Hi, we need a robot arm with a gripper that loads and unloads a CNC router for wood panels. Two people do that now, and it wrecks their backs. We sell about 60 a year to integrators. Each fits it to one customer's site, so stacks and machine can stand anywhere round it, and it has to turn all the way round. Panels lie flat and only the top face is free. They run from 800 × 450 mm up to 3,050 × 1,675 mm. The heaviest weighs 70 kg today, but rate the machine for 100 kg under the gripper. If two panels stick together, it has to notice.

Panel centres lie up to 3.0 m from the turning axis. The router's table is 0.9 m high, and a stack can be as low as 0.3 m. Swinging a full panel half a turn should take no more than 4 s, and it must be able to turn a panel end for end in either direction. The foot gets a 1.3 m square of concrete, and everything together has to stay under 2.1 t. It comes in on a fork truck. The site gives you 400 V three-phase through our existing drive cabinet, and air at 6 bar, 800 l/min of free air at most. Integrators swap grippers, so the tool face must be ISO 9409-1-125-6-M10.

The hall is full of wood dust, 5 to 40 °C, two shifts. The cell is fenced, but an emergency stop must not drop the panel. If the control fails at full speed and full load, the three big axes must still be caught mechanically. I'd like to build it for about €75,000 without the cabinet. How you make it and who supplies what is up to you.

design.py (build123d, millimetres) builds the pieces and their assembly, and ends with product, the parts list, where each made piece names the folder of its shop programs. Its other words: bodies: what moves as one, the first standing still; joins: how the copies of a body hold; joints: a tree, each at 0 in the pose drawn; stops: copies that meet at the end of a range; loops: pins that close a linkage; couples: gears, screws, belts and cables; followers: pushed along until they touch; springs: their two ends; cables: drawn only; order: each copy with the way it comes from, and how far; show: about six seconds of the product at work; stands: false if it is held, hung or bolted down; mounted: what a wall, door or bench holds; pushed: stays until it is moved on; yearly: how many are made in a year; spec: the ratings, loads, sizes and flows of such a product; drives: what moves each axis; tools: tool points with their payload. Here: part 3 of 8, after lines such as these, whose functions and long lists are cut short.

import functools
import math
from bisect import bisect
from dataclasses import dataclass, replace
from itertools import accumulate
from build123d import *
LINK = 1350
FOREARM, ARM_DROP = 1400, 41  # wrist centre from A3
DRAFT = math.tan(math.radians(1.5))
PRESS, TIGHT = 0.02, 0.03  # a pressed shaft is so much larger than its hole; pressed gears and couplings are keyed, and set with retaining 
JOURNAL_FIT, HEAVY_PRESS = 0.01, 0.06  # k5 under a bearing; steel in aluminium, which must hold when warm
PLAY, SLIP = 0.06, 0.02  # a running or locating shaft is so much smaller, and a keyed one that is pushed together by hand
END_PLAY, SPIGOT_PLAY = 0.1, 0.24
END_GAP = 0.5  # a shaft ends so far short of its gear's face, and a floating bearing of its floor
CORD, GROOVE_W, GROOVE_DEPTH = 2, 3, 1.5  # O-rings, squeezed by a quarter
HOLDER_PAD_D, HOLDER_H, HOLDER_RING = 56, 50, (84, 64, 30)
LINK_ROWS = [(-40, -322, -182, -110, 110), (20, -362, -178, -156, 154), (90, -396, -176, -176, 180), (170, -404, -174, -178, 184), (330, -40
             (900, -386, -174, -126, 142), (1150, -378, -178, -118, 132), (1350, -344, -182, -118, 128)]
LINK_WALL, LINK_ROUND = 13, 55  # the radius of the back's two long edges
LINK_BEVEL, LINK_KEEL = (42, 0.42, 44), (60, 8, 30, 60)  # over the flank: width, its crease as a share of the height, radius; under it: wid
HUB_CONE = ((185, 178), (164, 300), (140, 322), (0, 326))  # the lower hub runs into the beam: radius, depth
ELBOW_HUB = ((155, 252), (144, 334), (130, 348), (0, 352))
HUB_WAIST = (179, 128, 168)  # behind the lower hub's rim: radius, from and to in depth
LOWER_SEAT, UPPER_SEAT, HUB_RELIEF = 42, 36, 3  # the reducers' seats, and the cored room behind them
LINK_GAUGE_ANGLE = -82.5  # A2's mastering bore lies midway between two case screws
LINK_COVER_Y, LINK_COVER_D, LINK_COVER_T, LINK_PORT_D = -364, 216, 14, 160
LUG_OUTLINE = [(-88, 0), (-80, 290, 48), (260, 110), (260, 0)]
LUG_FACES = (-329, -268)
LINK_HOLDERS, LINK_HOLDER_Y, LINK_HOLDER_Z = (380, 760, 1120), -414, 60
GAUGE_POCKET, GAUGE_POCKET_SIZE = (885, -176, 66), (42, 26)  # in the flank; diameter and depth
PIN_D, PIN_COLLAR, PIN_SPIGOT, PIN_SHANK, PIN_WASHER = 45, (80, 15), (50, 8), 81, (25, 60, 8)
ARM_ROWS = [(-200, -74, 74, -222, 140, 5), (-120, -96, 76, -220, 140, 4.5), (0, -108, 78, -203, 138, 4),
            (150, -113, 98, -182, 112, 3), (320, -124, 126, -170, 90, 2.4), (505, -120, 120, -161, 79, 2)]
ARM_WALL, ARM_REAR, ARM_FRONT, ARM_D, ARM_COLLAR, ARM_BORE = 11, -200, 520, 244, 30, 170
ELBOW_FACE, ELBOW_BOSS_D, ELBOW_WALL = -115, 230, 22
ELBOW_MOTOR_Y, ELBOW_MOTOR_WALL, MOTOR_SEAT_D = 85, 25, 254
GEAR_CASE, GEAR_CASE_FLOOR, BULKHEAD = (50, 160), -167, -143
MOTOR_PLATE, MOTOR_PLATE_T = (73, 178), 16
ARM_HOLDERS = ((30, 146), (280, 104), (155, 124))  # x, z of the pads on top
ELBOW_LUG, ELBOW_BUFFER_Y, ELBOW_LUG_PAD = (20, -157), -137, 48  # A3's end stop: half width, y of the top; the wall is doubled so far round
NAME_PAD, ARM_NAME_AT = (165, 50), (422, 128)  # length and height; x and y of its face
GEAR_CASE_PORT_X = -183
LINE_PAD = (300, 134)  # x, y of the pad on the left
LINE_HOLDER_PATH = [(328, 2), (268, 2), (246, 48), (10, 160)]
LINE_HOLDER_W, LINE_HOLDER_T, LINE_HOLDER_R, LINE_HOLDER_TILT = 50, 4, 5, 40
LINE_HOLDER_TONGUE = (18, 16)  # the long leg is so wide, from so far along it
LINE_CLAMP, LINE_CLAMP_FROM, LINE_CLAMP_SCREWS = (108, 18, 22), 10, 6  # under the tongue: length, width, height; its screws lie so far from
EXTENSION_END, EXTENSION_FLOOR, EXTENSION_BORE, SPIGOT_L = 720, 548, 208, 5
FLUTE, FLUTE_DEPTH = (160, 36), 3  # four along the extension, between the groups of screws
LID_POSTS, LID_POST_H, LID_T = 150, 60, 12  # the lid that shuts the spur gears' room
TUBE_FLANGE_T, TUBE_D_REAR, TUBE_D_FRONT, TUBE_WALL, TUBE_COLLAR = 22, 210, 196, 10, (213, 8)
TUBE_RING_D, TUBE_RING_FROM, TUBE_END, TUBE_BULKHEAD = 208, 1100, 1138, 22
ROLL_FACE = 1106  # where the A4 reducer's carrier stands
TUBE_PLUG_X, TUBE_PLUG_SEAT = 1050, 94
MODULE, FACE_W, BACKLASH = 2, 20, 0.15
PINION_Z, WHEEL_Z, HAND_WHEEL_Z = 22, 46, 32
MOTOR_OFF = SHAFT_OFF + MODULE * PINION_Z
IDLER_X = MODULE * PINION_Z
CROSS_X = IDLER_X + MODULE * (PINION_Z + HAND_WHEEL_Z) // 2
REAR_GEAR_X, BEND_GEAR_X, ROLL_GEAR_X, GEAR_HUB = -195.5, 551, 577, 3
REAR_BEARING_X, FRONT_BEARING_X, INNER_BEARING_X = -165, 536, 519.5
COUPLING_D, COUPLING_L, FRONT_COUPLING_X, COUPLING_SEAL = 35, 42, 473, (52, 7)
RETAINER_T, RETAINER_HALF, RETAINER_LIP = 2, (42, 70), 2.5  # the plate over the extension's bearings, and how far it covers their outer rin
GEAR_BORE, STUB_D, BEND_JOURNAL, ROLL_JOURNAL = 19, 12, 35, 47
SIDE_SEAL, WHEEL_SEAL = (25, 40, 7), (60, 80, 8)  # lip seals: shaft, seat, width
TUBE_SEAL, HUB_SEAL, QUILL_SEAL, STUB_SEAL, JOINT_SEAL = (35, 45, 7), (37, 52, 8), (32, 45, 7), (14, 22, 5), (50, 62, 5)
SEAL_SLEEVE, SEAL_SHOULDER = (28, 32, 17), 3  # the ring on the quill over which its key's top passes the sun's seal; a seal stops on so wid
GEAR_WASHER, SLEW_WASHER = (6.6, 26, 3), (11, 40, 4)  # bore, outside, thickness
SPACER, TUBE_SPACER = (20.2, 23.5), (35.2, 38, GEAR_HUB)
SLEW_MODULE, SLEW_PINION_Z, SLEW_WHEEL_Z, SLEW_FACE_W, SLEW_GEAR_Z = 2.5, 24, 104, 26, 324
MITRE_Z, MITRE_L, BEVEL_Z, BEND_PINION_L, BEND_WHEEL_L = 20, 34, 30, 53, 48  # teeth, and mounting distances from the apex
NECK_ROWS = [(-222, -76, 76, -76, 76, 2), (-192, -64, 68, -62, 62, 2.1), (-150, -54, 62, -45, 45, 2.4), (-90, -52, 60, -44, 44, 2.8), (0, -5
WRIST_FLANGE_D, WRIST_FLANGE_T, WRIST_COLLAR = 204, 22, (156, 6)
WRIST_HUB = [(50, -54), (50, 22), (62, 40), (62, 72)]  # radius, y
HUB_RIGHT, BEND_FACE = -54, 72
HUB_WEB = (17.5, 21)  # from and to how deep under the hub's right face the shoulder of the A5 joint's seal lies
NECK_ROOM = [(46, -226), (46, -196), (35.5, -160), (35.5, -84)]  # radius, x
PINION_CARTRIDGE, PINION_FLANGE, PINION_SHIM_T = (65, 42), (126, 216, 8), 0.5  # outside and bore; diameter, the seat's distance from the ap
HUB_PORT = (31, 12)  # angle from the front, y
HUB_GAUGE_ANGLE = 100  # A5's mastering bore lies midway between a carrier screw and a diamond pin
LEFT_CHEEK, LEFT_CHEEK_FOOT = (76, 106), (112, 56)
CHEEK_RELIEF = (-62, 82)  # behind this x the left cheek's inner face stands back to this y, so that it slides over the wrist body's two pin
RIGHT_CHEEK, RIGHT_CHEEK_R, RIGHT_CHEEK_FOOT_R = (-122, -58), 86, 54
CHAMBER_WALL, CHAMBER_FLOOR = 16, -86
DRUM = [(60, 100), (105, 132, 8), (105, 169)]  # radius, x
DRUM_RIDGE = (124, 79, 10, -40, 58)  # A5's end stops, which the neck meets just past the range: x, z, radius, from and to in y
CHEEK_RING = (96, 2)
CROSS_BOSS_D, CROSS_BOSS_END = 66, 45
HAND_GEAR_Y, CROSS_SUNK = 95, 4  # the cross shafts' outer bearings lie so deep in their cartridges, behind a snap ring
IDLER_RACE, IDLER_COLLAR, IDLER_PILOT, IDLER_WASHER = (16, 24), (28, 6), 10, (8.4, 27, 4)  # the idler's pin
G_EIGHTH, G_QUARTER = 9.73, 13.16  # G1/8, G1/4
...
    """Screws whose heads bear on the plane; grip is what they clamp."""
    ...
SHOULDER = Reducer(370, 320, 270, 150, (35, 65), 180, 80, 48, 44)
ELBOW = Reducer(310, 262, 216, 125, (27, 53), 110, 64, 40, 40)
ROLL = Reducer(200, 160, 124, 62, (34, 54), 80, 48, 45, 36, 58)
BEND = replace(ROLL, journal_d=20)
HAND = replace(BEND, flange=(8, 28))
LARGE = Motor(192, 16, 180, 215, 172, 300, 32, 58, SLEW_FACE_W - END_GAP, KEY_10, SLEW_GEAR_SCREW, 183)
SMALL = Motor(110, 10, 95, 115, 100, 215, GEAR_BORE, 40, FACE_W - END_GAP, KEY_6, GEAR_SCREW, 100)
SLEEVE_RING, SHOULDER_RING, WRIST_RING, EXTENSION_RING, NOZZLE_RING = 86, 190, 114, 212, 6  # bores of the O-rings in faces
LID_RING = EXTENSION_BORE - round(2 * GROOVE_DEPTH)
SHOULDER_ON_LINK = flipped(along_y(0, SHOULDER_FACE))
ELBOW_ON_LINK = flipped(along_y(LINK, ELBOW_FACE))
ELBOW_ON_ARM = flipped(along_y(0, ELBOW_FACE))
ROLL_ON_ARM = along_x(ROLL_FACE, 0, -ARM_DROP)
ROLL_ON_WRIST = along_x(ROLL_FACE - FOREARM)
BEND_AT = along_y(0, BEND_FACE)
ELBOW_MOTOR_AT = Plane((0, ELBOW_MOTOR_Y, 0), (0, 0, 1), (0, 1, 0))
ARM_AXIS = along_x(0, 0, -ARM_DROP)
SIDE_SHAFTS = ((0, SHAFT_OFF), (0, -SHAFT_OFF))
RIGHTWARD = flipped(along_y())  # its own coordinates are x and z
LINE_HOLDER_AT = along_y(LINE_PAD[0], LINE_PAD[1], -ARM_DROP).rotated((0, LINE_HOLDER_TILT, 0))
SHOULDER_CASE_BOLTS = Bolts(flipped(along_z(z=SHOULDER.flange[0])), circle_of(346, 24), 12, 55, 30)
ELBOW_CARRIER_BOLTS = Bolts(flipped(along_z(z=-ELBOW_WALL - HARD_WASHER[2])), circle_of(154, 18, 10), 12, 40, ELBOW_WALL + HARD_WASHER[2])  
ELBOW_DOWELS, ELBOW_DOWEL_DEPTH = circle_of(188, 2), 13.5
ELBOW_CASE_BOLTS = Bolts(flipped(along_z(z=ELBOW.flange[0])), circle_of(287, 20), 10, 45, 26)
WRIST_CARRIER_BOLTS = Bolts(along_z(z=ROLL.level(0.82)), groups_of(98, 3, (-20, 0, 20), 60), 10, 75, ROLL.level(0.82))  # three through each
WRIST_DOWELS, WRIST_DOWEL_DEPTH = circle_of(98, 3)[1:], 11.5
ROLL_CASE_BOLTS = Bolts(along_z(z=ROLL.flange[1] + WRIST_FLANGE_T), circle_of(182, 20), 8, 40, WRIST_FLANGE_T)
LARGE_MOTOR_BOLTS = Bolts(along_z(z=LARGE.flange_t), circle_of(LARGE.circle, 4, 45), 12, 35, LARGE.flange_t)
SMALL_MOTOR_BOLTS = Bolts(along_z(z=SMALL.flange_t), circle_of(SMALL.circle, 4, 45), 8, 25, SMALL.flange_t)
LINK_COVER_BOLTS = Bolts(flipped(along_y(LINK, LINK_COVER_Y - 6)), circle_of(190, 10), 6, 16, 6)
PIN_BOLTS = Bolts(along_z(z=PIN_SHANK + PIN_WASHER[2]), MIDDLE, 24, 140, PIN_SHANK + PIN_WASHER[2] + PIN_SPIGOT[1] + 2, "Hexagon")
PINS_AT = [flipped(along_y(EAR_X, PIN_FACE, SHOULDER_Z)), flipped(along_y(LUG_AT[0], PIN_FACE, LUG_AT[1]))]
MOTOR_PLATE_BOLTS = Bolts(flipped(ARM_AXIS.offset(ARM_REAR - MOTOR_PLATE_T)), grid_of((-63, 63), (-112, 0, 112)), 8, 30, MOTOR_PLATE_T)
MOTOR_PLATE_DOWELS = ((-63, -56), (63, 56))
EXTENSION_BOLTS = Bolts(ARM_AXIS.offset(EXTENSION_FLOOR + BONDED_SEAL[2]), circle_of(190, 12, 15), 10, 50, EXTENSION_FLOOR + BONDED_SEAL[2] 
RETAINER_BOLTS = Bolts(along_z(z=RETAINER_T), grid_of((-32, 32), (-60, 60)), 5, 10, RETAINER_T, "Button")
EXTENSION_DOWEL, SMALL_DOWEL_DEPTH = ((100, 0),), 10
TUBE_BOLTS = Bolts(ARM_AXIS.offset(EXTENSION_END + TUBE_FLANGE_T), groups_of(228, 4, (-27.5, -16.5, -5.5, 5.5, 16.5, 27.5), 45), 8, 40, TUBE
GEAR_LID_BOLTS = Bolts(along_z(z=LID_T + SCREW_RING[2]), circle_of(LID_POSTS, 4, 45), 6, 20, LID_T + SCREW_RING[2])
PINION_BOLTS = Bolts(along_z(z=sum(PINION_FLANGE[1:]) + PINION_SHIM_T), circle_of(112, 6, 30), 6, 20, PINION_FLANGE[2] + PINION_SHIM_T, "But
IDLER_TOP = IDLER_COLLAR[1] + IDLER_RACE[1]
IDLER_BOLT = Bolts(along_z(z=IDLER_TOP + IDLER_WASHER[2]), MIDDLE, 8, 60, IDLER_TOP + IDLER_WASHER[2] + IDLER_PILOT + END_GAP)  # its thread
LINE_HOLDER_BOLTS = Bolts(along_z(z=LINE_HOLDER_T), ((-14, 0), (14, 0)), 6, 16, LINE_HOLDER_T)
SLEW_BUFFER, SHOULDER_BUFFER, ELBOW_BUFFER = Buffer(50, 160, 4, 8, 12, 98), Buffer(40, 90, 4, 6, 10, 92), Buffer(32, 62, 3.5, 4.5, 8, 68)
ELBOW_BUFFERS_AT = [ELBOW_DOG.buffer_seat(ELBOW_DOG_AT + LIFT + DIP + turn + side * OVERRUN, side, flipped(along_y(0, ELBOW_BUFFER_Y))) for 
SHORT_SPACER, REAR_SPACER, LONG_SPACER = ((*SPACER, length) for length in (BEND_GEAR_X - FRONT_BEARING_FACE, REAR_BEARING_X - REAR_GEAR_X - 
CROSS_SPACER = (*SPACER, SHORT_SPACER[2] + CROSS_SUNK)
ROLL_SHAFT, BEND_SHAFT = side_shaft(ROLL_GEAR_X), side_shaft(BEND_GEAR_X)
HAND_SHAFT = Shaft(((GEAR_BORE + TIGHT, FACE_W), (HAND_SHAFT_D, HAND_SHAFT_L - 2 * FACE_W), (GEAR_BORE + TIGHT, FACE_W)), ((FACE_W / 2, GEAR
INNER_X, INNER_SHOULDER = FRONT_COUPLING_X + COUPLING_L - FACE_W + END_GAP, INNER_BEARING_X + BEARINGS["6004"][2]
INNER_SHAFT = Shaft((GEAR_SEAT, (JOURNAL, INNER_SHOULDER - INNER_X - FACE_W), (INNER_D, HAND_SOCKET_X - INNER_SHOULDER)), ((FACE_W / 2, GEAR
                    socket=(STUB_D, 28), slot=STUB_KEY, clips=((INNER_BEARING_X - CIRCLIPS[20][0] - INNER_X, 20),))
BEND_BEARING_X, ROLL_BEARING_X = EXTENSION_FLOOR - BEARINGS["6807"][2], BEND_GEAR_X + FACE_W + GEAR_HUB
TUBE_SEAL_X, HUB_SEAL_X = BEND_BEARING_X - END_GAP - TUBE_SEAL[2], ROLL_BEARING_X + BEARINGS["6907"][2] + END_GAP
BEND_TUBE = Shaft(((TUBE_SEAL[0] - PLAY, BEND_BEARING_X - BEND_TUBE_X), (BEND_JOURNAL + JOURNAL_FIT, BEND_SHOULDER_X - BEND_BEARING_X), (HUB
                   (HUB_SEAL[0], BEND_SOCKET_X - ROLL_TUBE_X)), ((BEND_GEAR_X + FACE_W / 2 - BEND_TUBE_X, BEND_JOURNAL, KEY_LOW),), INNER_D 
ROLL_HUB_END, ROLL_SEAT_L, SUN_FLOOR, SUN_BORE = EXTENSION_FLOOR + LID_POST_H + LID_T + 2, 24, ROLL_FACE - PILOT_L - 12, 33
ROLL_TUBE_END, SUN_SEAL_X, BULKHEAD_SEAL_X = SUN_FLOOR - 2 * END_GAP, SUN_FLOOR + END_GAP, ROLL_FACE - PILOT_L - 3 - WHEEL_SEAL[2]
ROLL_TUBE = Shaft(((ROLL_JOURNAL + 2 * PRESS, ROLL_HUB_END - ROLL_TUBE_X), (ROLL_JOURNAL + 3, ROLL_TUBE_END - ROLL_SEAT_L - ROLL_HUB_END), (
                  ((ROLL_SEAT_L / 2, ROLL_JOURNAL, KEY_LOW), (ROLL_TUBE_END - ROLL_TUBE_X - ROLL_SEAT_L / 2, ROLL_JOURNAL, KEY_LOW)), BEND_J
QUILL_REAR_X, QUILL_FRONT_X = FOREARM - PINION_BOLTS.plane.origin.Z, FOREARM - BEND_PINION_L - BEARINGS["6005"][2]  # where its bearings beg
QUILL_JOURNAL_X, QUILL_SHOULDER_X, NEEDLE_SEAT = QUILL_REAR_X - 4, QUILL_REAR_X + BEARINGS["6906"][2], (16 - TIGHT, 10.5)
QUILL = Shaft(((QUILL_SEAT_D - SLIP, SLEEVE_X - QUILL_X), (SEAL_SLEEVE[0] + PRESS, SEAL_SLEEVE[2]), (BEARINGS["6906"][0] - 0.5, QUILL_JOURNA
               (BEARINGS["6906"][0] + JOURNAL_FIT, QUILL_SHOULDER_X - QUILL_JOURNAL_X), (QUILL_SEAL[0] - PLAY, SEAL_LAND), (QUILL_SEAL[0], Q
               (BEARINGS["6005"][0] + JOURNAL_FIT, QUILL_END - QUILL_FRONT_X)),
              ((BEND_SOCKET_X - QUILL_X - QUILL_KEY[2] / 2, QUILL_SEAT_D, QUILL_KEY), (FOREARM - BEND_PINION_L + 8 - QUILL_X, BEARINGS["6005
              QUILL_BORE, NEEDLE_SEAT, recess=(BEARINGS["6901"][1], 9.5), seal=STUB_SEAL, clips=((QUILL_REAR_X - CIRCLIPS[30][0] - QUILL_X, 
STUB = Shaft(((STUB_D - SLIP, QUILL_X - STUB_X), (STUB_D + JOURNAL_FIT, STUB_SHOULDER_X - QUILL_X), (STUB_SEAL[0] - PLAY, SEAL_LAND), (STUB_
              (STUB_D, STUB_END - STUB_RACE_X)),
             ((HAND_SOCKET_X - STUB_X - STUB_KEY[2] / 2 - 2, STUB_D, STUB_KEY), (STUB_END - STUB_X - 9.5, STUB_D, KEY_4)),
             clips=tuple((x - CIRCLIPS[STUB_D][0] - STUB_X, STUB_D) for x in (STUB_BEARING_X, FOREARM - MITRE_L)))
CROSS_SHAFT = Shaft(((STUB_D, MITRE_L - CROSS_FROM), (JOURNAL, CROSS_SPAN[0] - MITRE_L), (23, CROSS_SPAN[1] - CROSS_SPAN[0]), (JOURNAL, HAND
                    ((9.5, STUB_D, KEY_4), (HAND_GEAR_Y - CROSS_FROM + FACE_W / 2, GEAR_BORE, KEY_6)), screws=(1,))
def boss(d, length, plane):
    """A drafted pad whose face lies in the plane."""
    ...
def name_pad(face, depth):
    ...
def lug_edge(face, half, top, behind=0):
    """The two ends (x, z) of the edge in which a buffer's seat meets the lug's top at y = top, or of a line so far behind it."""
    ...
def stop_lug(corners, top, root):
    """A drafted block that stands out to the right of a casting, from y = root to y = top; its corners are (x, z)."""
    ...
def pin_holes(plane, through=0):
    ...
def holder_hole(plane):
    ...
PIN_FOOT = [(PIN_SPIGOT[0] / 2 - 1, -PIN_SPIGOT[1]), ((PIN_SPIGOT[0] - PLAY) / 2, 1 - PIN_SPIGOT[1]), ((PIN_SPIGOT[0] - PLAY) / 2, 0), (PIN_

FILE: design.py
PIN_JOURNAL = [(PIN_D / 2 - 1, PIN_SHANK), ((PIN_D - PLAY) / 2, PIN_SHANK - 1), ((PIN_D - PLAY) / 2, PIN_COLLAR[1], 1), (PIN_COLLAR[0] / 2 - 1, PIN_COLLAR[1]), (PIN_COLLAR[0] / 2, PIN_COLLAR[1] - 1)]


def make_balancer_pin():
    with BuildPart() as pin:
        add(turned([(0, -PIN_SPIGOT[1]), *PIN_FOOT, *PIN_JOURNAL[::-1], (0, PIN_SHANK)]))
        bore([PIN_BOLTS.clear()])
    return pin.part


# ---------------------------------------------------------------- link

LOWER_HUB, UPPER_HUB = flipped(SHOULDER_ON_LINK.offset(SHOULDER.flange[1])), flipped(ELBOW_ON_LINK.offset(ELBOW.flange[1]))
LOWER_DEPTH, UPPER_DEPTH = SHOULDER.length - SHOULDER.flange[1] + 3, ELBOW.length - ELBOW.flange[1] + 3
LINK_COVER_AT = flipped(along_y(LINK, LINK_COVER_Y))


LINK_PADS = [flipped(along_y(x, LINK_HOLDER_Y, LINK_HOLDER_Z)) for x in LINK_HOLDERS]


def link_pad(x):
    with BuildPart() as pad:
        extrude(drop((x, 0), HOLDER_PAD_D / 2 + 2, (x, LINK_HOLDER_Z), HOLDER_PAD_D / 2 - 2, RIGHTWARD.offset(-LINK_HOLDER_Y - 45)), 50, dir=(0, -1, 0))
    return pad.part & lozenge(LINK_HOLDER_Y - 4, 0)


def link_section(x, y0, y1, z0, z1, wall=0):
    """A flat flank between two creases, a bevel over it, a keel under it and a round back; so far inside the skin."""
    (bevel, share, bevel_r), (keel, lean, rise, keel_r), back_r = LINK_BEVEL, LINK_KEEL, LINK_ROUND - wall
    y0, y1, z0, z1 = y0 + wall, y1 - wall, z0 + wall, z1 - wall
    corners = [(y1, 0), (y1 - DRAFT * share * z1, share * z1), (y1 - bevel + wall / 3, z1, bevel_r - wall), (y0 + DRAFT * z1, z1, back_r), (y0, 0),
               (y0 - DRAFT * z0, z0, back_r), (y1 - keel + wall, z0, keel_r - wall), (y1 - lean, z0 + rise - wall / 3)]
    return outline(corners, along_x(x)).face().outer_wire()


@functools.cache
def link_outside():
    r, near, far = HUB_WAIST
    waist = [(SHOULDER.flange_d / 2, near), (r, near + 8), (r, far - 8), (SHOULDER.flange_d / 2, far)]
    with BuildPart() as link:
        add(Solid.make_loft([link_section(*row) for row in even(LINK_ROWS)]))
        add(turned([(0, -LOWER_HUB.origin.Y), (SHOULDER.flange_d / 2, -LOWER_HUB.origin.Y), *waist, *HUB_CONE], RIGHTWARD))
        add(turned([(0, -UPPER_HUB.origin.Y), (ELBOW.flange_d / 2, -UPPER_HUB.origin.Y), *ELBOW_HUB], flipped(along_y(LINK))))
        add(boss(LINK_COVER_D + 4, 50, LINK_COVER_AT))
        add(prism(LUG_OUTLINE, -LUG_FACES[1], -LUG_FACES[0], RIGHTWARD) & lozenge(*LUG_FACES))
        add([link_pad(x) for x in LINK_HOLDERS])
    return link.part


def hub_room(reducer, seat_l, depth, end, plane):
    """The cored room round a reducer; end: the outside of the hub's closed end."""
    r, inside = reducer.body_d / 2, [(radius - less, more - deep - plane.origin.Y) for (radius, deep), (less, more) in zip(end, ((LINK_WALL, 6), (6, LINK_WALL), (0, LINK_WALL + 4)))]
    return turned([(0, 0), (r - 4, 0), (r - 4, 8 - seat_l), (r + HUB_RELIEF, 1 - seat_l), (r + HUB_RELIEF, -depth - 2), *inside], plane)


@functools.cache
def link_room():
    with BuildPart() as room:
        add(Solid.make_loft([link_section(*row, LINK_WALL + 1) for row in LINK_ROWS], ruled=True))
        cut(disc(ELBOW.flange_d + 10, -42, 0, UPPER_HUB), disc(GAUGE_POCKET_SIZE[0] + 16, -GAUGE_POCKET_SIZE[1] - 8, 0, along_y(*GAUGE_POCKET)),
            *(disc(HOLDER_PAD_D - 16, -38, 0, pad) for pad in LINK_PADS))
        add(hub_room(SHOULDER, LOWER_SEAT, LOWER_DEPTH, HUB_CONE[1:], LOWER_HUB))
        add(hub_room(ELBOW, UPPER_SEAT, UPPER_DEPTH, ELBOW_HUB[1:], UPPER_HUB))
        cut(disc(LINK_COVER_D - 6, -28, 0, LINK_COVER_AT))
        add(disc(LINK_PORT_D - 8, -60, 0, LINK_COVER_AT))
    return room.part


LINK_HOLES = [
    seat("A2 reducer", LOWER_HUB, SHOULDER.body_d, LOWER_SEAT), SHOULDER_CASE_BOLTS.on(SHOULDER_ON_LINK).tapped(),
    seat("A3 reducer", UPPER_HUB, ELBOW.body_d, UPPER_SEAT), ELBOW_CASE_BOLTS.on(ELBOW_ON_LINK).tapped(),
    Holes("cover face", LINK_COVER_AT.offset(16), MIDDLE, LINK_COVER_D + 10, 16, "flat"), seat("cover", LINK_COVER_AT, LINK_PORT_D, 30), LINK_COVER_BOLTS.tapped(),
    Holes("tap holes, drilled through", LINK_COVER_AT, LINK_COVER_BOLTS.points[2::2], 5, 48),  # the clamps go through four of them
    Holes("lug face", PINS_AT[1].offset(10), MIDDLE, 110, 10, "flat"), *pin_holes(PINS_AT[1], 38),
    *(holes for pad in LINK_PADS for holes in (Holes("holder seat", pad.offset(4), MIDDLE, 40, 4, "flat"), holder_hole(pad))),
    Holes("gauge pocket", along_y(*GAUGE_POCKET), MIDDLE, *GAUGE_POCKET_SIZE, "flat", above=4),
    gauge_bore(radial(SHOULDER_ON_LINK, SHOULDER.flange_d / 2, LINK_GAUGE_ANGLE, SHOULDER.flange[1] + LOWER_SEAT - 8)), gauge_bore(radial(ELBOW_ON_LINK, ELBOW.flange_d / 2, 0, ELBOW.flange[1] + UPPER_SEAT))]


def make_link():
    with BuildPart() as link:
        add(link_outside())
        cut(link_room())
        bore(LINK_HOLES)
    return link.part


LINK_COVER_OUTSIDE = [((LINK_PORT_D - 0.2) / 2 - 1, -SPIGOT_L), ((LINK_PORT_D - 0.2) / 2, 1 - SPIGOT_L), ((LINK_PORT_D - 0.2) / 2, 0), (LINK_COVER_D / 2, 0), (LINK_COVER_D / 2, LINK_COVER_T, 6)]
LINK_COVER_HOLES = [replace(LINK_COVER_BOLTS, plane=along_z(z=LINK_COVER_BOLTS.grip)).sunk(LINK_COVER_T - LINK_COVER_BOLTS.grip), replace(LINK_COVER_BOLTS, plane=along_z(z=LINK_COVER_BOLTS.grip)).clear()]


def make_link_cover():
    with BuildPart() as cover:
        add(turned([(0, -SPIGOT_L), *LINK_COVER_OUTSIDE, (0, LINK_COVER_T)]))
        bore(LINK_COVER_HOLES)
    return cover.part


# ---------------------------------------------------------------- forearm

ARM_REAR_FACE, ARM_FRONT_FACE = flipped(ARM_AXIS.offset(ARM_REAR)), ARM_AXIS.offset(ARM_FRONT)


def gear_case(low, high):
    y, z = GEAR_CASE
    with BuildPart() as part:
        with BuildSketch(ARM_AXIS.offset(low)):
            SlotOverall(2 * z, 2 * y, rotation=90)
        extrude(amount=high - low)
    return part.part


ELBOW_LUG_AT = tuple(sum((face.origin for face in ELBOW_BUFFERS_AT), Vector()) / 2)[::2]


def elbow_lug():
    up, down = (lug_edge(face, *ELBOW_LUG) for face in ELBOW_BUFFERS_AT)
    return stop_lug(up + down[::-1], ELBOW_LUG[1], ELBOW_FACE + 15)


@functools.cache
def arm_outside():
    with BuildPart() as arm:
        add(body(ARM_ROWS, parting="y"))
        add(turned([(0, 0), (ARM_D / 2, 0), (ARM_D / 2, -ARM_COLLAR), (ARM_D / 2 - 12, -ARM_COLLAR - 30), (0, -ARM_COLLAR - 30)], ARM_FRONT_FACE))
        add(boss(ELBOW_BOSS_D, 40, ELBOW_ON_ARM))
        add(boss(MOTOR_SEAT_D - 6, 40, ELBOW_MOTOR_AT))
        add([boss(HOLDER_PAD_D, 30, along_z(x, 0, z)) for x, z in ARM_HOLDERS])
        add(boss(HOLDER_PAD_D, 24, LINE_HOLDER_AT))
        add([elbow_lug(), name_pad(along_y(*ARM_NAME_AT, -ARM_DROP), 12)])
    return arm.part


@functools.cache
def arm_room():
    with BuildPart() as room:
        add(cored(inset(even(ARM_ROWS)[::2], ARM_WALL)))
        cut(disc(500, ARM_REAR - 5, BULKHEAD, ARM_AXIS), disc(500, ARM_FRONT - ARM_COLLAR - 4, ARM_FRONT, ARM_AXIS))
        cut(disc(ELBOW_BOSS_D - 10, -ELBOW_WALL - 2, 10, ELBOW_ON_ARM), disc(MOTOR_SEAT_D - 4, -ELBOW_MOTOR_WALL, 30, ELBOW_MOTOR_AT))
        extrude(drop((0, 0), ELBOW_BOSS_D / 2 - 20, ELBOW_LUG_AT, ELBOW_LUG_PAD, ELBOW_ON_ARM.offset(-ELBOW_WALL + 2)), 2 * ELBOW_WALL, dir=(0, -1, 0), mode=Mode.SUBTRACT)
        cut(*(disc(HOLDER_PAD_D - 16, -32, 0, along_z(x, 0, z)) for x, z in ARM_HOLDERS), disc(HOLDER_PAD_D, -24, 0, LINE_HOLDER_AT))
        add([disc(ARM_BORE - 8, -50, 0, ARM_FRONT_FACE), disc(ELBOW.pilot_d - 8, -40, 0, ELBOW_ON_ARM), disc(LARGE.spigot_d - 8, -40, 0, ELBOW_MOTOR_AT),
             disc(LARGE.spigot_d + 4, 0, ELBOW_MOTOR_Y - ELBOW_MOTOR_WALL, along_y())])
    return room.part


IN_GEAR_CASE, SIDE_SEAL_X = flipped(ARM_AXIS.offset(GEAR_CASE_FLOOR)), BULKHEAD - 2
GEAR_CASE_PORTS = [along_z(GEAR_CASE_PORT_X, 0, ARM_ROWS[0][4]), flipped(along_z(GEAR_CASE_PORT_X, 0, ARM_ROWS[0][3]))]
ARM_HOLES = [
    seat("A3 reducer", ELBOW_ON_ARM, ELBOW.pilot_d, ELBOW_WALL + 2),
    Holes("seats for washers", flipped(ELBOW_ON_ARM).offset(ELBOW_WALL + 14), ELBOW_CARRIER_BOLTS.points, HARD_WASHER[1] + 1, 14, "flat"), ELBOW_CARRIER_BOLTS.on(ELBOW_ON_ARM).clear(HARD_WASHER[2]),
    Holes("A3 dowels", ELBOW_ON_ARM, ELBOW_DOWELS, 16, 14, "ream"),
    Holes("A3 motor face", ELBOW_MOTOR_AT.offset(14), MIDDLE, MOTOR_SEAT_D, 14, "flat"), seat("A3 motor", ELBOW_MOTOR_AT, LARGE.spigot_d, ELBOW_MOTOR_WALL),
    LARGE_MOTOR_BOLTS.on(ELBOW_MOTOR_AT).tapped(ELBOW_MOTOR_WALL),
    seat("extension", ARM_FRONT_FACE, ARM_BORE, ARM_COLLAR + 4), EXTENSION_BOLTS.tapped(), Holes("dowel", ARM_FRONT_FACE, EXTENSION_DOWEL, 8, 12, "ream"),
    seat("drive shaft bearings", IN_GEAR_CASE, BEARINGS["6004"][1], REAR_BEARING_X + BEARINGS["6004"][2] + END_GAP - GEAR_CASE_FLOOR, 0, points=SIDE_SHAFTS),
    seat("drive shaft seals", IN_GEAR_CASE, SIDE_SEAL[1], SIDE_SEAL_X - GEAR_CASE_FLOOR, 0, points=SIDE_SHAFTS),
    Holes("drive shafts", IN_GEAR_CASE, SIDE_SHAFTS, 36, BULKHEAD - GEAR_CASE_FLOOR), Holes("coupling", IN_GEAR_CASE, MIDDLE, COUPLING_D + 6, BULKHEAD - GEAR_CASE_FLOOR),
    seat("coupling's seal", IN_GEAR_CASE, *COUPLING_SEAL, 0),
    MOTOR_PLATE_BOLTS.tapped(), Holes("dowels", ARM_REAR_FACE, MOTOR_PLATE_DOWELS, 8, 12, "ream"),
    *(holder_hole(along_z(x, 0, z)) for x, z in ARM_HOLDERS), LINE_HOLDER_BOLTS.on(LINE_HOLDER_AT).tapped(), *(ELBOW_BUFFER.hole(at) for at in ELBOW_BUFFERS_AT),
    *(holes for plane in GEAR_CASE_PORTS for holes in oil_port(plane, 16, 24)), gauge_bore(radial(ELBOW_ON_ARM, ELBOW_BOSS_D / 2 + 1, 90, -8))]


def make_arm_housing():
    with BuildPart() as arm:
        add(arm_outside())
        cut(arm_room())
        cut(gear_case(ARM_REAR, GEAR_CASE_FLOOR))
        bore(ARM_HOLES)
    return arm.part


MOTOR_PLATE_FACE = along_z(z=MOTOR_PLATE_T)
MOTOR_POINTS = ((0, MOTOR_OFF), (0, -MOTOR_OFF), (0, 0))
MOTOR_PLATE_HOLES = [seat("motors", MOTOR_PLATE_FACE, SMALL.spigot_d, MOTOR_PLATE_T, points=MOTOR_POINTS),
                     replace(SMALL_MOTOR_BOLTS.on(MOTOR_PLATE_FACE).tapped(MOTOR_PLATE_T), points=tuple((u, v + z) for _, z in MOTOR_POINTS for u, v in SMALL_MOTOR_BOLTS.points)),
                     replace(MOTOR_PLATE_BOLTS, plane=MOTOR_PLATE_FACE).clear(), seat("dowels", MOTOR_PLATE_FACE, 8, MOTOR_PLATE_T, 0, points=MOTOR_PLATE_DOWELS),
                     Holes("room for the pinions' screws", flipped(Plane.XY), SIDE_SHAFTS, GEAR_WASHER[1] + 6, 4, "flat")]
MOTOR_PLATE_OUTLINE = rectangle(-MOTOR_PLATE[0], MOTOR_PLATE[0], -MOTOR_PLATE[1], MOTOR_PLATE[1], 40)


def make_motor_plate():
    with BuildPart() as plate:
        extrude(outline(MOTOR_PLATE_OUTLINE), MOTOR_PLATE_T)
        bore(MOTOR_PLATE_HOLES)
    return plate.part


LINE_HOLDER_MIDDLE = [(x - LINE_PAD[0], y) for x, y in LINE_HOLDER_PATH]
TONGUE_ROOT, TONGUE_TIP = (Vector(x, 0, z) for x, z in LINE_HOLDER_MIDDLE[-2:])
TONGUE = Plane(TONGUE_ROOT, TONGUE_TIP - TONGUE_ROOT, (TONGUE_TIP - TONGUE_ROOT).cross(Vector(0, 1, 0)))  # its normal points to the arm
LINE_CLAMP_AT = moved_plane(TONGUE, along_z(LINE_CLAMP_FROM, 0, LINE_HOLDER_T / 2))
LINE_CLAMP_BOLTS = Bolts(flipped(along_z(z=-LINE_HOLDER_T)), ((LINE_CLAMP_SCREWS, 0), (LINE_CLAMP[0] - LINE_CLAMP_SCREWS, 0)), 5, 16, LINE_HOLDER_T)
LINE_HOLDER_HOLES = [LINE_HOLDER_BOLTS.clear(), LINE_CLAMP_BOLTS.on(LINE_CLAMP_AT).clear()]


def make_line_holder():
    (width, start), end = LINE_HOLDER_TONGUE, (TONGUE_TIP - TONGUE_ROOT).length + 1
    with BuildPart() as holder:
        extrude(outline(folded(LINE_HOLDER_MIDDLE, LINE_HOLDER_T, LINE_HOLDER_R), Plane.XZ), LINE_HOLDER_W / 2, both=True)
        for side in (-1, 1):
            taper = [(start, side * LINE_HOLDER_W / 2), (start + LINE_HOLDER_W / 2, side * width / 2), (end, side * width / 2), (end, side * LINE_HOLDER_W / 2)]
            cut(prism(taper, -LINE_HOLDER_T, LINE_HOLDER_T, TONGUE))
        bore(LINE_HOLDER_HOLES)
    return holder.part


def spigot(d, face, way=-1):
    """A locating spigot with its lead-in, from its tip to the face that it stands on."""
    r, tip = (d - SPIGOT_PLAY) / 2, face + way * SPIGOT_L
    return [(r - 1, tip), (r, tip - way), (r, face)]


EXTENSION_OUTSIDE = [*spigot(ARM_BORE, ARM_FRONT), (ARM_D / 2 - 1.5, ARM_FRONT), (ARM_D / 2, ARM_FRONT + 1.5), (ARM_D / 2, EXTENSION_END - 1), (ARM_D / 2 - 1, EXTENSION_END)]
EXTENSION_INSIDE = [(EXTENSION_BORE / 2 + 0.5, EXTENSION_END), (EXTENSION_BORE / 2, EXTENSION_END - 0.5), (EXTENSION_BORE / 2, EXTENSION_FLOOR)]
IN_EXTENSION, EXTENSION_FACE = ARM_AXIS.offset(EXTENSION_FLOOR), ARM_AXIS.offset(EXTENSION_END)
EXTENSION_THROUGH = EXTENSION_FLOOR - ARM_FRONT + SPIGOT_L
BEHIND_EXTENSION = flipped(ARM_AXIS.offset(ARM_FRONT - SPIGOT_L))
EXTENSION_PORTS = [radial(IN_EXTENSION, ARM_D / 2, angle, LID_POST_H / 2) for angle in (150, 210)]
FLUTES_AT = [radial(ARM_AXIS, ARM_D / 2 - FLUTE_DEPTH, angle, (ARM_FRONT + EXTENSION_END) / 2) for angle in range(0, 360, 90)]
INNER_SEAT_R, INNER_WAY = BEARINGS["6004"][1] / 2, 37.5
INNER_SEAT = [(INNER_SEAT_R + 0.5, ARM_FRONT - SPIGOT_L), (INNER_SEAT_R, ARM_FRONT - SPIGOT_L + 0.5), (INNER_SEAT_R, INNER_SHOULDER)]
INNER_GROOVE = snap_groove(BEARINGS["6004"][1], INNER_BEARING_X, -1)

# The four bearings are pressed on their shafts only. Their seats are H7, and the retainer or a snap ring holds each outer ring on its shoulder.
EXTENSION_HOLES = [
    EXTENSION_BOLTS.clear(BONDED_SEAL[2]), TUBE_BOLTS.tapped(), Holes("dowel", flipped(ARM_FRONT_FACE), EXTENSION_DOWEL, 8, 12, "ream"),
    seat("drive shaft bearings", IN_EXTENSION, BEARINGS["6004"][1], BEARINGS["6004"][2], 0.5, points=SIDE_SHAFTS), Holes("drive shafts", IN_EXTENSION, SIDE_SHAFTS, 36, EXTENSION_THROUGH),
    seat("A5 tube bearing", IN_EXTENSION, BEARINGS["6807"][1], BEARINGS["6807"][2], 0.5),
    seat("A5 tube seal", ARM_AXIS.offset(BEND_BEARING_X), TUBE_SEAL[1], BEND_BEARING_X - TUBE_SEAL_X, 0.3), Holes("A6 shaft", ARM_AXIS.offset(TUBE_SEAL_X), MIDDLE, INNER_WAY, TUBE_SEAL_X - INNER_SHOULDER),
    seat("drive shaft seals", BEHIND_EXTENSION, SIDE_SEAL[1], SPIGOT_L + END_GAP + SIDE_SEAL[2], 0, points=SIDE_SHAFTS), RETAINER_BOLTS.on(IN_EXTENSION).tapped(),
    Holes("lid's posts", IN_EXTENSION, GEAR_LID_BOLTS.points, GEAR_LID_BOLTS.d, 12, "tap"), *(holes for plane in EXTENSION_PORTS for holes in oil_port(plane, 16, (ARM_D - EXTENSION_BORE) / 2 + 1))]


def flute(plane):
    return outline(rectangle(-FLUTE[0] / 2, FLUTE[0] / 2, -FLUTE[1] / 2, FLUTE[1] / 2, 12), plane)


def make_extension():
    with BuildPart() as extension:
        add(turned([(0, INNER_SHOULDER), *INNER_SEAT[::-1], *EXTENSION_OUTSIDE, *EXTENSION_INSIDE, (0, EXTENSION_FLOOR)], ARM_AXIS))
        cut(face_groove(EXTENSION_FACE, EXTENSION_RING), groove_ring(INNER_GROOVE, ARM_AXIS))
        for plane in FLUTES_AT:
            extrude(flute(plane), FLUTE_DEPTH, dir=plane.z_dir, mode=Mode.SUBTRACT)
        bore(EXTENSION_HOLES)
    return extension.part


def make_bearing_retainer():
    side_r, middle_r = BEARINGS["6004"][1] / 2, BEARINGS["6807"][1] / 2
    with BuildPart() as retainer:
        with BuildSketch():
            RectangleRounded(2 * RETAINER_HALF[0], 2 * RETAINER_HALF[1], 10)
            with Locations(*SIDE_SHAFTS):
                Circle(side_r + 3)
                Circle(side_r - RETAINER_LIP, mode=Mode.SUBTRACT)
            Circle(middle_r - RETAINER_LIP / 2, mode=Mode.SUBTRACT)
        extrude(amount=RETAINER_T)
        bore([RETAINER_BOLTS.clear()])
    return retainer.part


GEAR_LID_R, GEAR_LID_SEAT = (EXTENSION_BORE - 2 * PLAY) / 2, LID_T - WHEEL_SEAL[2]
GEAR_LID_OUTSIDE = [(GEAR_LID_R - 0.5, LID_T), (GEAR_LID_R, LID_T - 0.5), (GEAR_LID_R, 0.5), (GEAR_LID_R - 0.5, 0)]
GEAR_LID_INSIDE = [(WHEEL_SEAL[1] / 2 + 0.5, LID_T), (WHEEL_SEAL[1] / 2, LID_T - 0.5), (WHEEL_SEAL[1] / 2, GEAR_LID_SEAT), (WHEEL_SEAL[0] / 2 + 5, GEAR_LID_SEAT), (WHEEL_SEAL[0] / 2 + 5, 0)]
GEAR_LID_GROOVE = ((LID_T - GROOVE_W) / 2, GROOVE_W, LID_RING)


def make_gear_lid():
    """It leaves the A4 and A5 spur gears a room of 1.6 litres, which is filled two thirds with oil: they dip in every pose, and the air over it gains only 0.2 bar when warm."""
    start, width, root = GEAR_LID_GROOVE
    with BuildPart() as lid:
        add(turned(GEAR_LID_OUTSIDE + GEAR_LID_INSIDE[::-1]))
        cut(disc(EXTENSION_BORE, start, start + width, bore=root))
        bore([GEAR_LID_BOLTS.clear(SCREW_RING[2])])
    return lid.part


TUBE_SHOULDER = EXTENSION_END + TUBE_FLANGE_T
TUBE_REAR = [*spigot(EXTENSION_BORE, EXTENSION_END), (ARM_D / 2 - 1, EXTENSION_END), (ARM_D / 2, EXTENSION_END + 1), (ARM_D / 2, TUBE_SHOULDER)]
TUBE_CAST = [(TUBE_COLLAR[0] / 2, TUBE_SHOULDER), (TUBE_COLLAR[0] / 2, TUBE_SHOULDER + TUBE_COLLAR[1]), (TUBE_D_REAR / 2, TUBE_SHOULDER + TUBE_COLLAR[1] + 3),
             (TUBE_D_FRONT / 2, TUBE_RING_FROM - 14, 20), (TUBE_RING_D / 2, TUBE_RING_FROM, 6), (TUBE_RING_D / 2, TUBE_END)]
TUBE_FRONT = [(ROLL.body_d / 2 + 3, TUBE_END), (ROLL.body_d / 2 + 3, ROLL_FACE), (ROLL.pilot_d / 2 + 1, ROLL_FACE), (ROLL.pilot_d / 2, ROLL_FACE - 1), (ROLL.pilot_d / 2, BULKHEAD_SEAL_X),
              (ROLL.pilot_d / 2 - SEAL_SHOULDER, BULKHEAD_SEAL_X), (ROLL.pilot_d / 2 - SEAL_SHOULDER, ROLL_FACE - TUBE_BULKHEAD)]
TUBE_ROOM = [(TUBE_D_FRONT / 2 - TUBE_WALL - 4, ROLL_FACE - TUBE_BULKHEAD, 12), (TUBE_D_REAR / 2 - TUBE_WALL, EXTENSION_END - SPIGOT_L)]
TUBE_PLUG_AT = along_y(TUBE_PLUG_X, TUBE_PLUG_SEAT, -ARM_DROP)
TUBE_HOLES = [TUBE_BOLTS.clear(), WRIST_CARRIER_BOLTS.on(ROLL_ON_ARM).tapped(TUBE_BULKHEAD), Holes("dowels", ROLL_ON_ARM, WRIST_DOWELS, 10, 12, "ream"),
              Holes("plug seat", TUBE_PLUG_AT.offset(7), MIDDLE, 30, 7, "flat"), Holes("drain plug", TUBE_PLUG_AT, MIDDLE, G_EIGHTH, 11, "thread"),
              gauge_bore(radial(ARM_AXIS, TUBE_RING_D / 2, 261, TUBE_END - 14))]


def make_wrist_tube():
    with BuildPart() as tube:
        add(turned(TUBE_REAR + TUBE_CAST + TUBE_FRONT + TUBE_ROOM, ARM_AXIS))
        bore(TUBE_HOLES)
    return tube.part


# ---------------------------------------------------------------- shafts and spur gears

def key_outline(key, plane):
    with BuildSketch(plane) as sketch:
        SlotOverall(key[2], key[0])
    return sketch.sketch


def keyed_shaft(shaft):
    with BuildPart() as part:
        add(turned([*shaft.throat()[::-1], *shaft.profile(), *shaft.mouth()]))
        for plane, (_, _, key) in zip(shaft.key_planes(), shaft.keys):
            extrude(key_outline(key, plane), key[1], mode=Mode.SUBTRACT)
        for start, width, root in shaft.grooves():
            cut(disc(2 * root, start, start + width, bore=root))
        if shaft.recess:
            cut(groove_ring(shaft.inner_groove()))
        if shaft.slot:
            extrude(key_outline(*shaft.slot_outline()), shaft.steps[-1][0], mode=Mode.SUBTRACT)
        bore(shaft.end_holes())
    return part.part


def make_roll_shaft():
    return keyed_shaft(ROLL_SHAFT)


def make_bend_shaft():
    return keyed_shaft(BEND_SHAFT)


def make_hand_shaft():
    return keyed_shaft(HAND_SHAFT)


def make_roll_tube():
    return keyed_shaft(ROLL_TUBE)


def make_bend_tube():
    return keyed_shaft(BEND_TUBE)


def make_inner_shaft():
    return keyed_shaft(INNER_SHAFT)


def make_quill():
    return keyed_shaft(QUILL)


def make_stub():
    return keyed_shaft(STUB)


def make_cross_shaft():
    return keyed_shaft(CROSS_SHAFT)


def plain_ring(bore_d, outside, length):
    with BuildPart() as ring:
        with BuildSketch():
            Circle(outside / 2)
            Circle(bore_d / 2, mode=Mode.SUBTRACT)
        extrude(amount=length)
    return ring.part


def make_short_spacer():
    return plain_ring(*SHORT_SPACER)


def make_rear_spacer():
    return plain_ring(*REAR_SPACER)


def make_long_spacer():
    return plain_ring(*LONG_SPACER)


def make_cross_spacer():
    return plain_ring(*CROSS_SPACER)


def make_tube_spacer():
    return plain_ring(*TUBE_SPACER)


def make_gear_washer():
    return plain_ring(*GEAR_WASHER)


def make_slew_washer():
    return plain_ring(*SLEW_WASHER)


def teeth(module, count, plane=Plane.XY):
    """An involute gear's outline, 20 degrees, with a tooth on +x."""
    pitch = module * count / 2
    base, tip, root = pitch * math.cos(math.radians(20)), pitch + module, pitch - 1.25 * module
    involute = lambda r: math.degrees(math.tan(a := math.acos(min(base / r, 1))) - a)
    half = lambda r: math.degrees((math.pi * module / 2 - BACKLASH) / (2 * pitch)) + involute(pitch) - involute(r)
    start = max(base, root)
    flank = [start + (tip - start) * k / 4 for k in range(5)]
    edges = []
    for k in range(count):
        at, after = k * 360 / count, (k + 1) * 360 / count
        for side in (-1, 1):
            edges.append(Edge.make_spline([Vector(polar(r, at + side * half(r))) for r in flank]))
            if root < base:
                edges.append(Edge.make_line(polar(root, at + side * half(base)), polar(base, at + side * half(base))))
        edges.append(Edge.make_three_point_arc(polar(tip, at - half(tip)), polar(tip, at), polar(tip, at + half(tip))))
        edges.append(Edge.make_three_point_arc(polar(root, at + half(start)), polar(root, (at + after) / 2), polar(root, after - half(start))))
    return plane.location * Face(Wire(edges))


def keyway(d, key, low, high):
    return prism(rectangle(0, d / 2 + key[4], -key[0] / 2, key[0] / 2), low, high)


@dataclass(frozen=True)
class Gear:
    """A spur gear with its teeth from z = 0 to width; hubs: (diameter, length) below and above. seats: (diameter, depth) of the wider bores in its lower end."""
    module: float
    count: int
    width: float
    bore: float
    key: tuple = None
    hubs: tuple = ((0, 0), (0, 0))
    seats: tuple = ()

    @property
    def ends(self):
        return -self.hubs[0][1], self.width + self.hubs[1][1]

    def bores(self):
        """Diameter, from and to of each bore, from the lower end up."""
        low, high = self.ends
        levels = [low, *(low + depth for _, depth in self.seats), high]
        return list(zip([*(d for d, _ in self.seats), self.bore], levels, levels[1:]))


PINION = Gear(MODULE, PINION_Z, FACE_W, GEAR_BORE, KEY_6)
IDLER = Gear(MODULE, PINION_Z, FACE_W, 22 - TIGHT, None, ((IDLER_WASHER[1], HAND_GEAR_Y + CHAMBER_FLOOR - IDLER_COLLAR[1] - END_PLAY), (IDLER_WASHER[1], IDLER_TOP - HAND_GEAR_Y - CHAMBER_FLOOR - FACE_W - END_PLAY)))
HAND_WHEEL = Gear(MODULE, HAND_WHEEL_Z, FACE_W, GEAR_BORE, KEY_6)
BEND_WHEEL = Gear(MODULE, WHEEL_Z, FACE_W, BEND_JOURNAL, KEY_LOW)
# The A4 wheel holds its own bearing and, behind that, a lip seal; its keyway lies on the seal's dry side.
ROLL_WHEEL = Gear(MODULE, WHEEL_Z, FACE_W, ROLL_JOURNAL, KEY_LOW, ((66, GEAR_HUB), (WHEEL_SEAL[0], ROLL_HUB_END - ROLL_GEAR_X - FACE_W)),
                  ((BEARINGS["6907"][1], BEARINGS["6907"][2]), (HUB_SEAL[1], HUB_SEAL_X + HUB_SEAL[2] - ROLL_BEARING_X)))
SLEW_PINION = Gear(SLEW_MODULE, SLEW_PINION_Z, SLEW_FACE_W, LARGE.shaft_d, KEY_10)


def spur_gear(gear):
    low, high = gear.ends
    with BuildPart() as part:
        extrude(teeth(gear.module, gear.count), gear.width, dir=(0, 0, 1))
        for (d, length), z in zip(gear.hubs, (low, gear.width)):
            if length:
                add(disc(d, z, z + length))
        r = gear.bore / 2
        steps = [corner for d, start, end in gear.bores() for corner in ((d / 2 + 0.4, start), (d / 2, start + 0.4), (d / 2, end))]
        cut(turned([(0, low), *steps[:-1], (r, high - 0.4), (r + 0.4, high), (0, high)]))
        if gear.key:
            cut(keyway(gear.bore, gear.key, low, high))
    return part.part


def make_pinion():
    return spur_gear(PINION)


def make_idler():
    return spur_gear(IDLER)


IDLER_PIN_R = (IDLER_RACE[0] - PLAY / 6) / 2
IDLER_PIN_FOOT = [(IDLER_PIN_R - 0.5, -IDLER_PILOT), (IDLER_PIN_R, 0.5 - IDLER_PILOT), (IDLER_PIN_R, 0), (IDLER_COLLAR[0] / 2, 0)]
IDLER_PIN_RACE = [(IDLER_PIN_R - 0.5, IDLER_TOP), (IDLER_PIN_R, IDLER_TOP - 0.5), (IDLER_PIN_R, IDLER_COLLAR[1]), (IDLER_COLLAR[0] / 2, IDLER_COLLAR[1])]


def make_idler_pin():
    """Case-hardened to 60 HRC and ground h5: the needles run on it, and the idler's hubs between its collar and the washer. The screw's 18 kN put 46 MPa under the collar."""
    with BuildPart() as pin:
        add(turned([(0, -IDLER_PILOT), *IDLER_PIN_FOOT, *IDLER_PIN_RACE[::-1], (0, IDLER_TOP)]))
        bore([IDLER_BOLT.clear()])
    return pin.part


def make_idler_washer():
    return plain_ring(*IDLER_WASHER)


def make_hand_wheel():
    return spur_gear(HAND_WHEEL)


def make_bend_wheel():
    return spur_gear(BEND_WHEEL)


def make_roll_wheel():
    return spur_gear(ROLL_WHEEL)


def make_slew_pinion():
    return spur_gear(SLEW_PINION)


# ---------------------------------------------------------------- wrist

WRIST_BACK = flipped(ROLL_ON_WRIST.offset(ROLL.flange[1]))
WRIST_BACK_X = WRIST_BACK.origin.X
HUB_RIGHT_FACE = RIGHTWARD.offset(-HUB_RIGHT)
ROLL_SPIGOT = ROLL.length - ROLL.flange[1] + 3


@functools.cache
def wrist_outside():
    collar, neck = WRIST_COLLAR[0] / 2, WRIST_FLANGE_T + WRIST_COLLAR[1]
    with BuildPart() as wrist:
        add(body(NECK_ROWS))
        add([disc(WRIST_FLANGE_D, -WRIST_FLANGE_T, 0, WRIST_BACK), turned([(0, 0), (collar, 0), (collar, -neck), (collar - 20, -neck - 20), (0, -neck - 20)], WRIST_BACK)])
        add(turned([(0, WRIST_HUB[0][1]), *WRIST_HUB, (0, WRIST_HUB[-1][1])], along_y()))
    return wrist.part


def wrist_room():
    return turned([(0, WRIST_BACK_X), (NECK_ROOM[0][0], WRIST_BACK_X), *NECK_ROOM, (0, NECK_ROOM[-1][1])], along_x())


APEX = flipped(along_x())  # the A5 and A6 inputs lie along its normal
PINION_SEAT = APEX.offset(PINION_FLANGE[1])
NECK_PORTS = [radial(WRIST_BACK, WRIST_FLANGE_D / 2, angle, -ROLL_SPIGOT - 2) for angle in (45, 225)]  # to the A4 reducer
HUB_PORTS = [radial(along_y(), WRIST_HUB[1][0], angle, HUB_PORT[1]) for angle in (-HUB_PORT[0], HUB_PORT[0])]
WRIST_HOLES = [
    seat("A4 reducer", WRIST_BACK, ROLL.body_d, ROLL_SPIGOT), ROLL_CASE_BOLTS.on(ROLL_ON_WRIST).clear(),
    seat("pinion cartridge", flipped(along_x(NECK_ROOM[-1][1])), PINION_CARTRIDGE[0], 62, 0),
    seat("cartridge's flange", WRIST_BACK.offset(-ROLL_SPIGOT), PINION_FLANGE[0], -WRIST_BACK_X - ROLL_SPIGOT - PINION_FLANGE[1], 0.5), PINION_BOLTS.on(APEX).tapped(),
    seat("A5 reducer", BEND_AT, BEND.pilot_d, BEND_FACE - HUB_RIGHT - HUB_WEB[1]), WRIST_CARRIER_BOLTS.on(BEND_AT).tapped(), Holes("dowels", BEND_AT, WRIST_DOWELS, 10, 12, "ream"),
    seat("support bearing", HUB_RIGHT_FACE, BEARINGS["61910"][1] - JOURNAL_FIT, BEARINGS["61910"][2]), seat("joint seal", HUB_RIGHT_FACE.offset(-BEARINGS["61910"][2]), JOINT_SEAL[1], HUB_WEB[0] - BEARINGS["61910"][2], 0.5),
    Holes("cartridge", HUB_RIGHT_FACE, MIDDLE, JOINT_SEAL[1] - 2 * SEAL_SHOULDER, HUB_WEB[1]),
    *(holes for plane in NECK_PORTS for holes in oil_port(plane, G_EIGHTH, (WRIST_FLANGE_D - PINION_FLANGE[0]) / 2 + 1)), *(holes for plane in HUB_PORTS for holes in oil_port(plane, G_EIGHTH, 12)),
    gauge_bore(radial(ROLL_ON_WRIST, WRIST_FLANGE_D / 2, 261, ROLL.flange[1] + WRIST_FLANGE_T / 2)), gauge_bore(radial(BEND_AT, WRIST_HUB[-1][0], HUB_GAUGE_ANGLE, -10))]


def make_wrist_body():
    with BuildPart() as wrist:
        add(wrist_outside())
        cut(wrist_room())
        bore(WRIST_HOLES)
    return wrist.part


PINION_FLANGE_Z = PINION_FLANGE[1] + PINION_SHIM_T, PINION_BOLTS.plane.origin.Z
PINION_FLANGE_R, PINION_NOSE_R, PINION_SEAT_R = (PINION_FLANGE[0] - PLAY) / 2, (PINION_CARTRIDGE[0] - PLAY) / 2, BEARINGS["6005"][1] / 2
PINION_SPAN = (FOREARM - QUILL_FRONT_X, FOREARM - QUILL_SHOULDER_X - END_PLAY)
PINION_SEAL_Z = PINION_SPAN[1] - 1 - QUILL_SEAL[2]
PINION_CARTRIDGE_OUTSIDE = [(PINION_NOSE_R - 1, BEND_PINION_L), (PINION_NOSE_R, BEND_PINION_L + 1), (PINION_NOSE_R, PINION_FLANGE_Z[0]), (PINION_FLANGE_R - 0.5, PINION_FLANGE_Z[0]),
                            (PINION_FLANGE_R, PINION_FLANGE_Z[0] + 0.5), (PINION_FLANGE_R, PINION_FLANGE_Z[1])]
PINION_CARTRIDGE_INSIDE = [(PINION_SEAT_R + 0.5, BEND_PINION_L), (PINION_SEAT_R, BEND_PINION_L + 0.5), (PINION_SEAT_R, PINION_SPAN[0]), (PINION_CARTRIDGE[1] / 2, PINION_SPAN[0]),
                           (PINION_CARTRIDGE[1] / 2, PINION_SEAL_Z), (QUILL_SEAL[1] / 2, PINION_SEAL_Z), (QUILL_SEAL[1] / 2, PINION_SPAN[1] - 0.6), (QUILL_SEAL[1] / 2 + 0.2, PINION_SPAN[1]),
                           (PINION_SEAT_R, PINION_SPAN[1]), (PINION_SEAT_R, PINION_FLANGE_Z[1] - 0.5), (PINION_SEAT_R + 0.5, PINION_FLANGE_Z[1])]
PINION_CARTRIDGE_HOLES = PINION_BOLTS.clear(0, PINION_FLANGE[2])


def make_pinion_cartridge():
    """It is of the wrist body's metal, so that both grow alike; the shim under its flange sets the A5 pinion's mesh, and is laid on flange sealant."""
    with BuildPart() as cartridge:
        add(turned(PINION_CARTRIDGE_OUTSIDE + PINION_CARTRIDGE_INSIDE[::-1]))
        bore([PINION_CARTRIDGE_HOLES])
    return cartridge.part


def make_pinion_shim():
    with BuildPart() as shim:
        with BuildSketch():
            Circle(PINION_FLANGE[0] / 2 - 1)
            Circle(NECK_ROOM[0][0], mode=Mode.SUBTRACT)
            with Locations(*PINION_BOLTS.points):
                Circle(CLEARANCE[PINION_BOLTS.d] / 2, mode=Mode.SUBTRACT)
        extrude(amount=PINION_SHIM_T)
    return shim.part


LEFT_FACE, RIGHT_FACE, DRUM_FACE = along_y(0, LEFT_CHEEK[1]), RIGHTWARD.offset(-RIGHT_CHEEK[0]), along_x(DRUM[-1][1])
IN_CHAMBER = RIGHTWARD.offset(-CHAMBER_FLOOR)
CARTRIDGES, IDLER_AT = ((0, 0), (CROSS_X, 0)), moved_plane(IN_CHAMBER, along_z(IDLER_X))
DRUM_DEPTH = HAND.length - HAND.flange[1] + 1


def right_drop(less, plane):
    return drop((0, 0), RIGHT_CHEEK_R - less, (CROSS_X, 0), RIGHT_CHEEK_FOOT_R - less, plane)


def left_drop(plane):
    return drop((0, 0), BEND.flange_d / 2, (LEFT_CHEEK_FOOT[0], 0), LEFT_CHEEK_FOOT[1], plane)


def drum_ridges():
    x, z, r, start, end = DRUM_RIDGE
    with BuildPart() as ridge:
        extrude(drop((x, z), r, (x, 0), r + 2.5, RIGHTWARD), 100, both=True)
    half = ridge.part & lozenge(start - 2, end + 2) & disc(300, 0, 150)
    return [half, mirror(half, Plane.XY, mode=Mode.PRIVATE)]

@functools.cache
def swing_outside():
    with BuildPart() as cheeks:
        extrude(left_drop(LEFT_FACE), LEFT_CHEEK[1] - LEFT_CHEEK[0], dir=(0, -1, 0))
        extrude(right_drop(0, RIGHT_FACE), RIGHT_CHEEK[1] - RIGHT_CHEEK[0], dir=(0, 1, 0))
    with BuildPart() as swing:
        add(cheeks.part & lozenge(LEFT_CHEEK[0], 200) & lozenge(CHEEK_RELIEF[0], 200, "x"))
        add(cheeks.part & lozenge(CHEEK_RELIEF[1], 200))
        add(cheeks.part & lozenge(-200, RIGHT_CHEEK[1]))
        add(turned([(0, DRUM[0][1] - 2), *DRUM, (0, DRUM[-1][1])], along_x()))
        add(turned([(0, RIGHT_CHEEK[1] - 5), (CROSS_BOSS_D / 2, RIGHT_CHEEK[1] - 5), (CROSS_BOSS_D / 2, CROSS_BOSS_END - 4, 20), (0, CROSS_BOSS_END)], along_y(CROSS_X)))
        add(disc(CHEEK_RING[0], RIGHT_CHEEK[1] - 5, RIGHT_CHEEK[1] + CHEEK_RING[1], along_y()) & lozenge(-200, RIGHT_CHEEK[1] + CHEEK_RING[1]))
        add(drum_ridges())
    return swing.part


def chamber(low, high):
    with BuildPart() as part:
        extrude(right_drop(CHAMBER_WALL, RIGHTWARD.offset(low)), high - low, dir=(0, -1, 0))
    return part.part


CHAMBER_PORTS = [radial(RIGHTWARD, RIGHT_CHEEK_R, 180, 104), radial(flipped(along_y(CROSS_X)), RIGHT_CHEEK_FOOT_R, 0, 112)]
MITRE_PORTS = [radial(flipped(along_y(CROSS_X)), CROSS_BOSS_D / 2, angle, 20) for angle in (135, 225)]
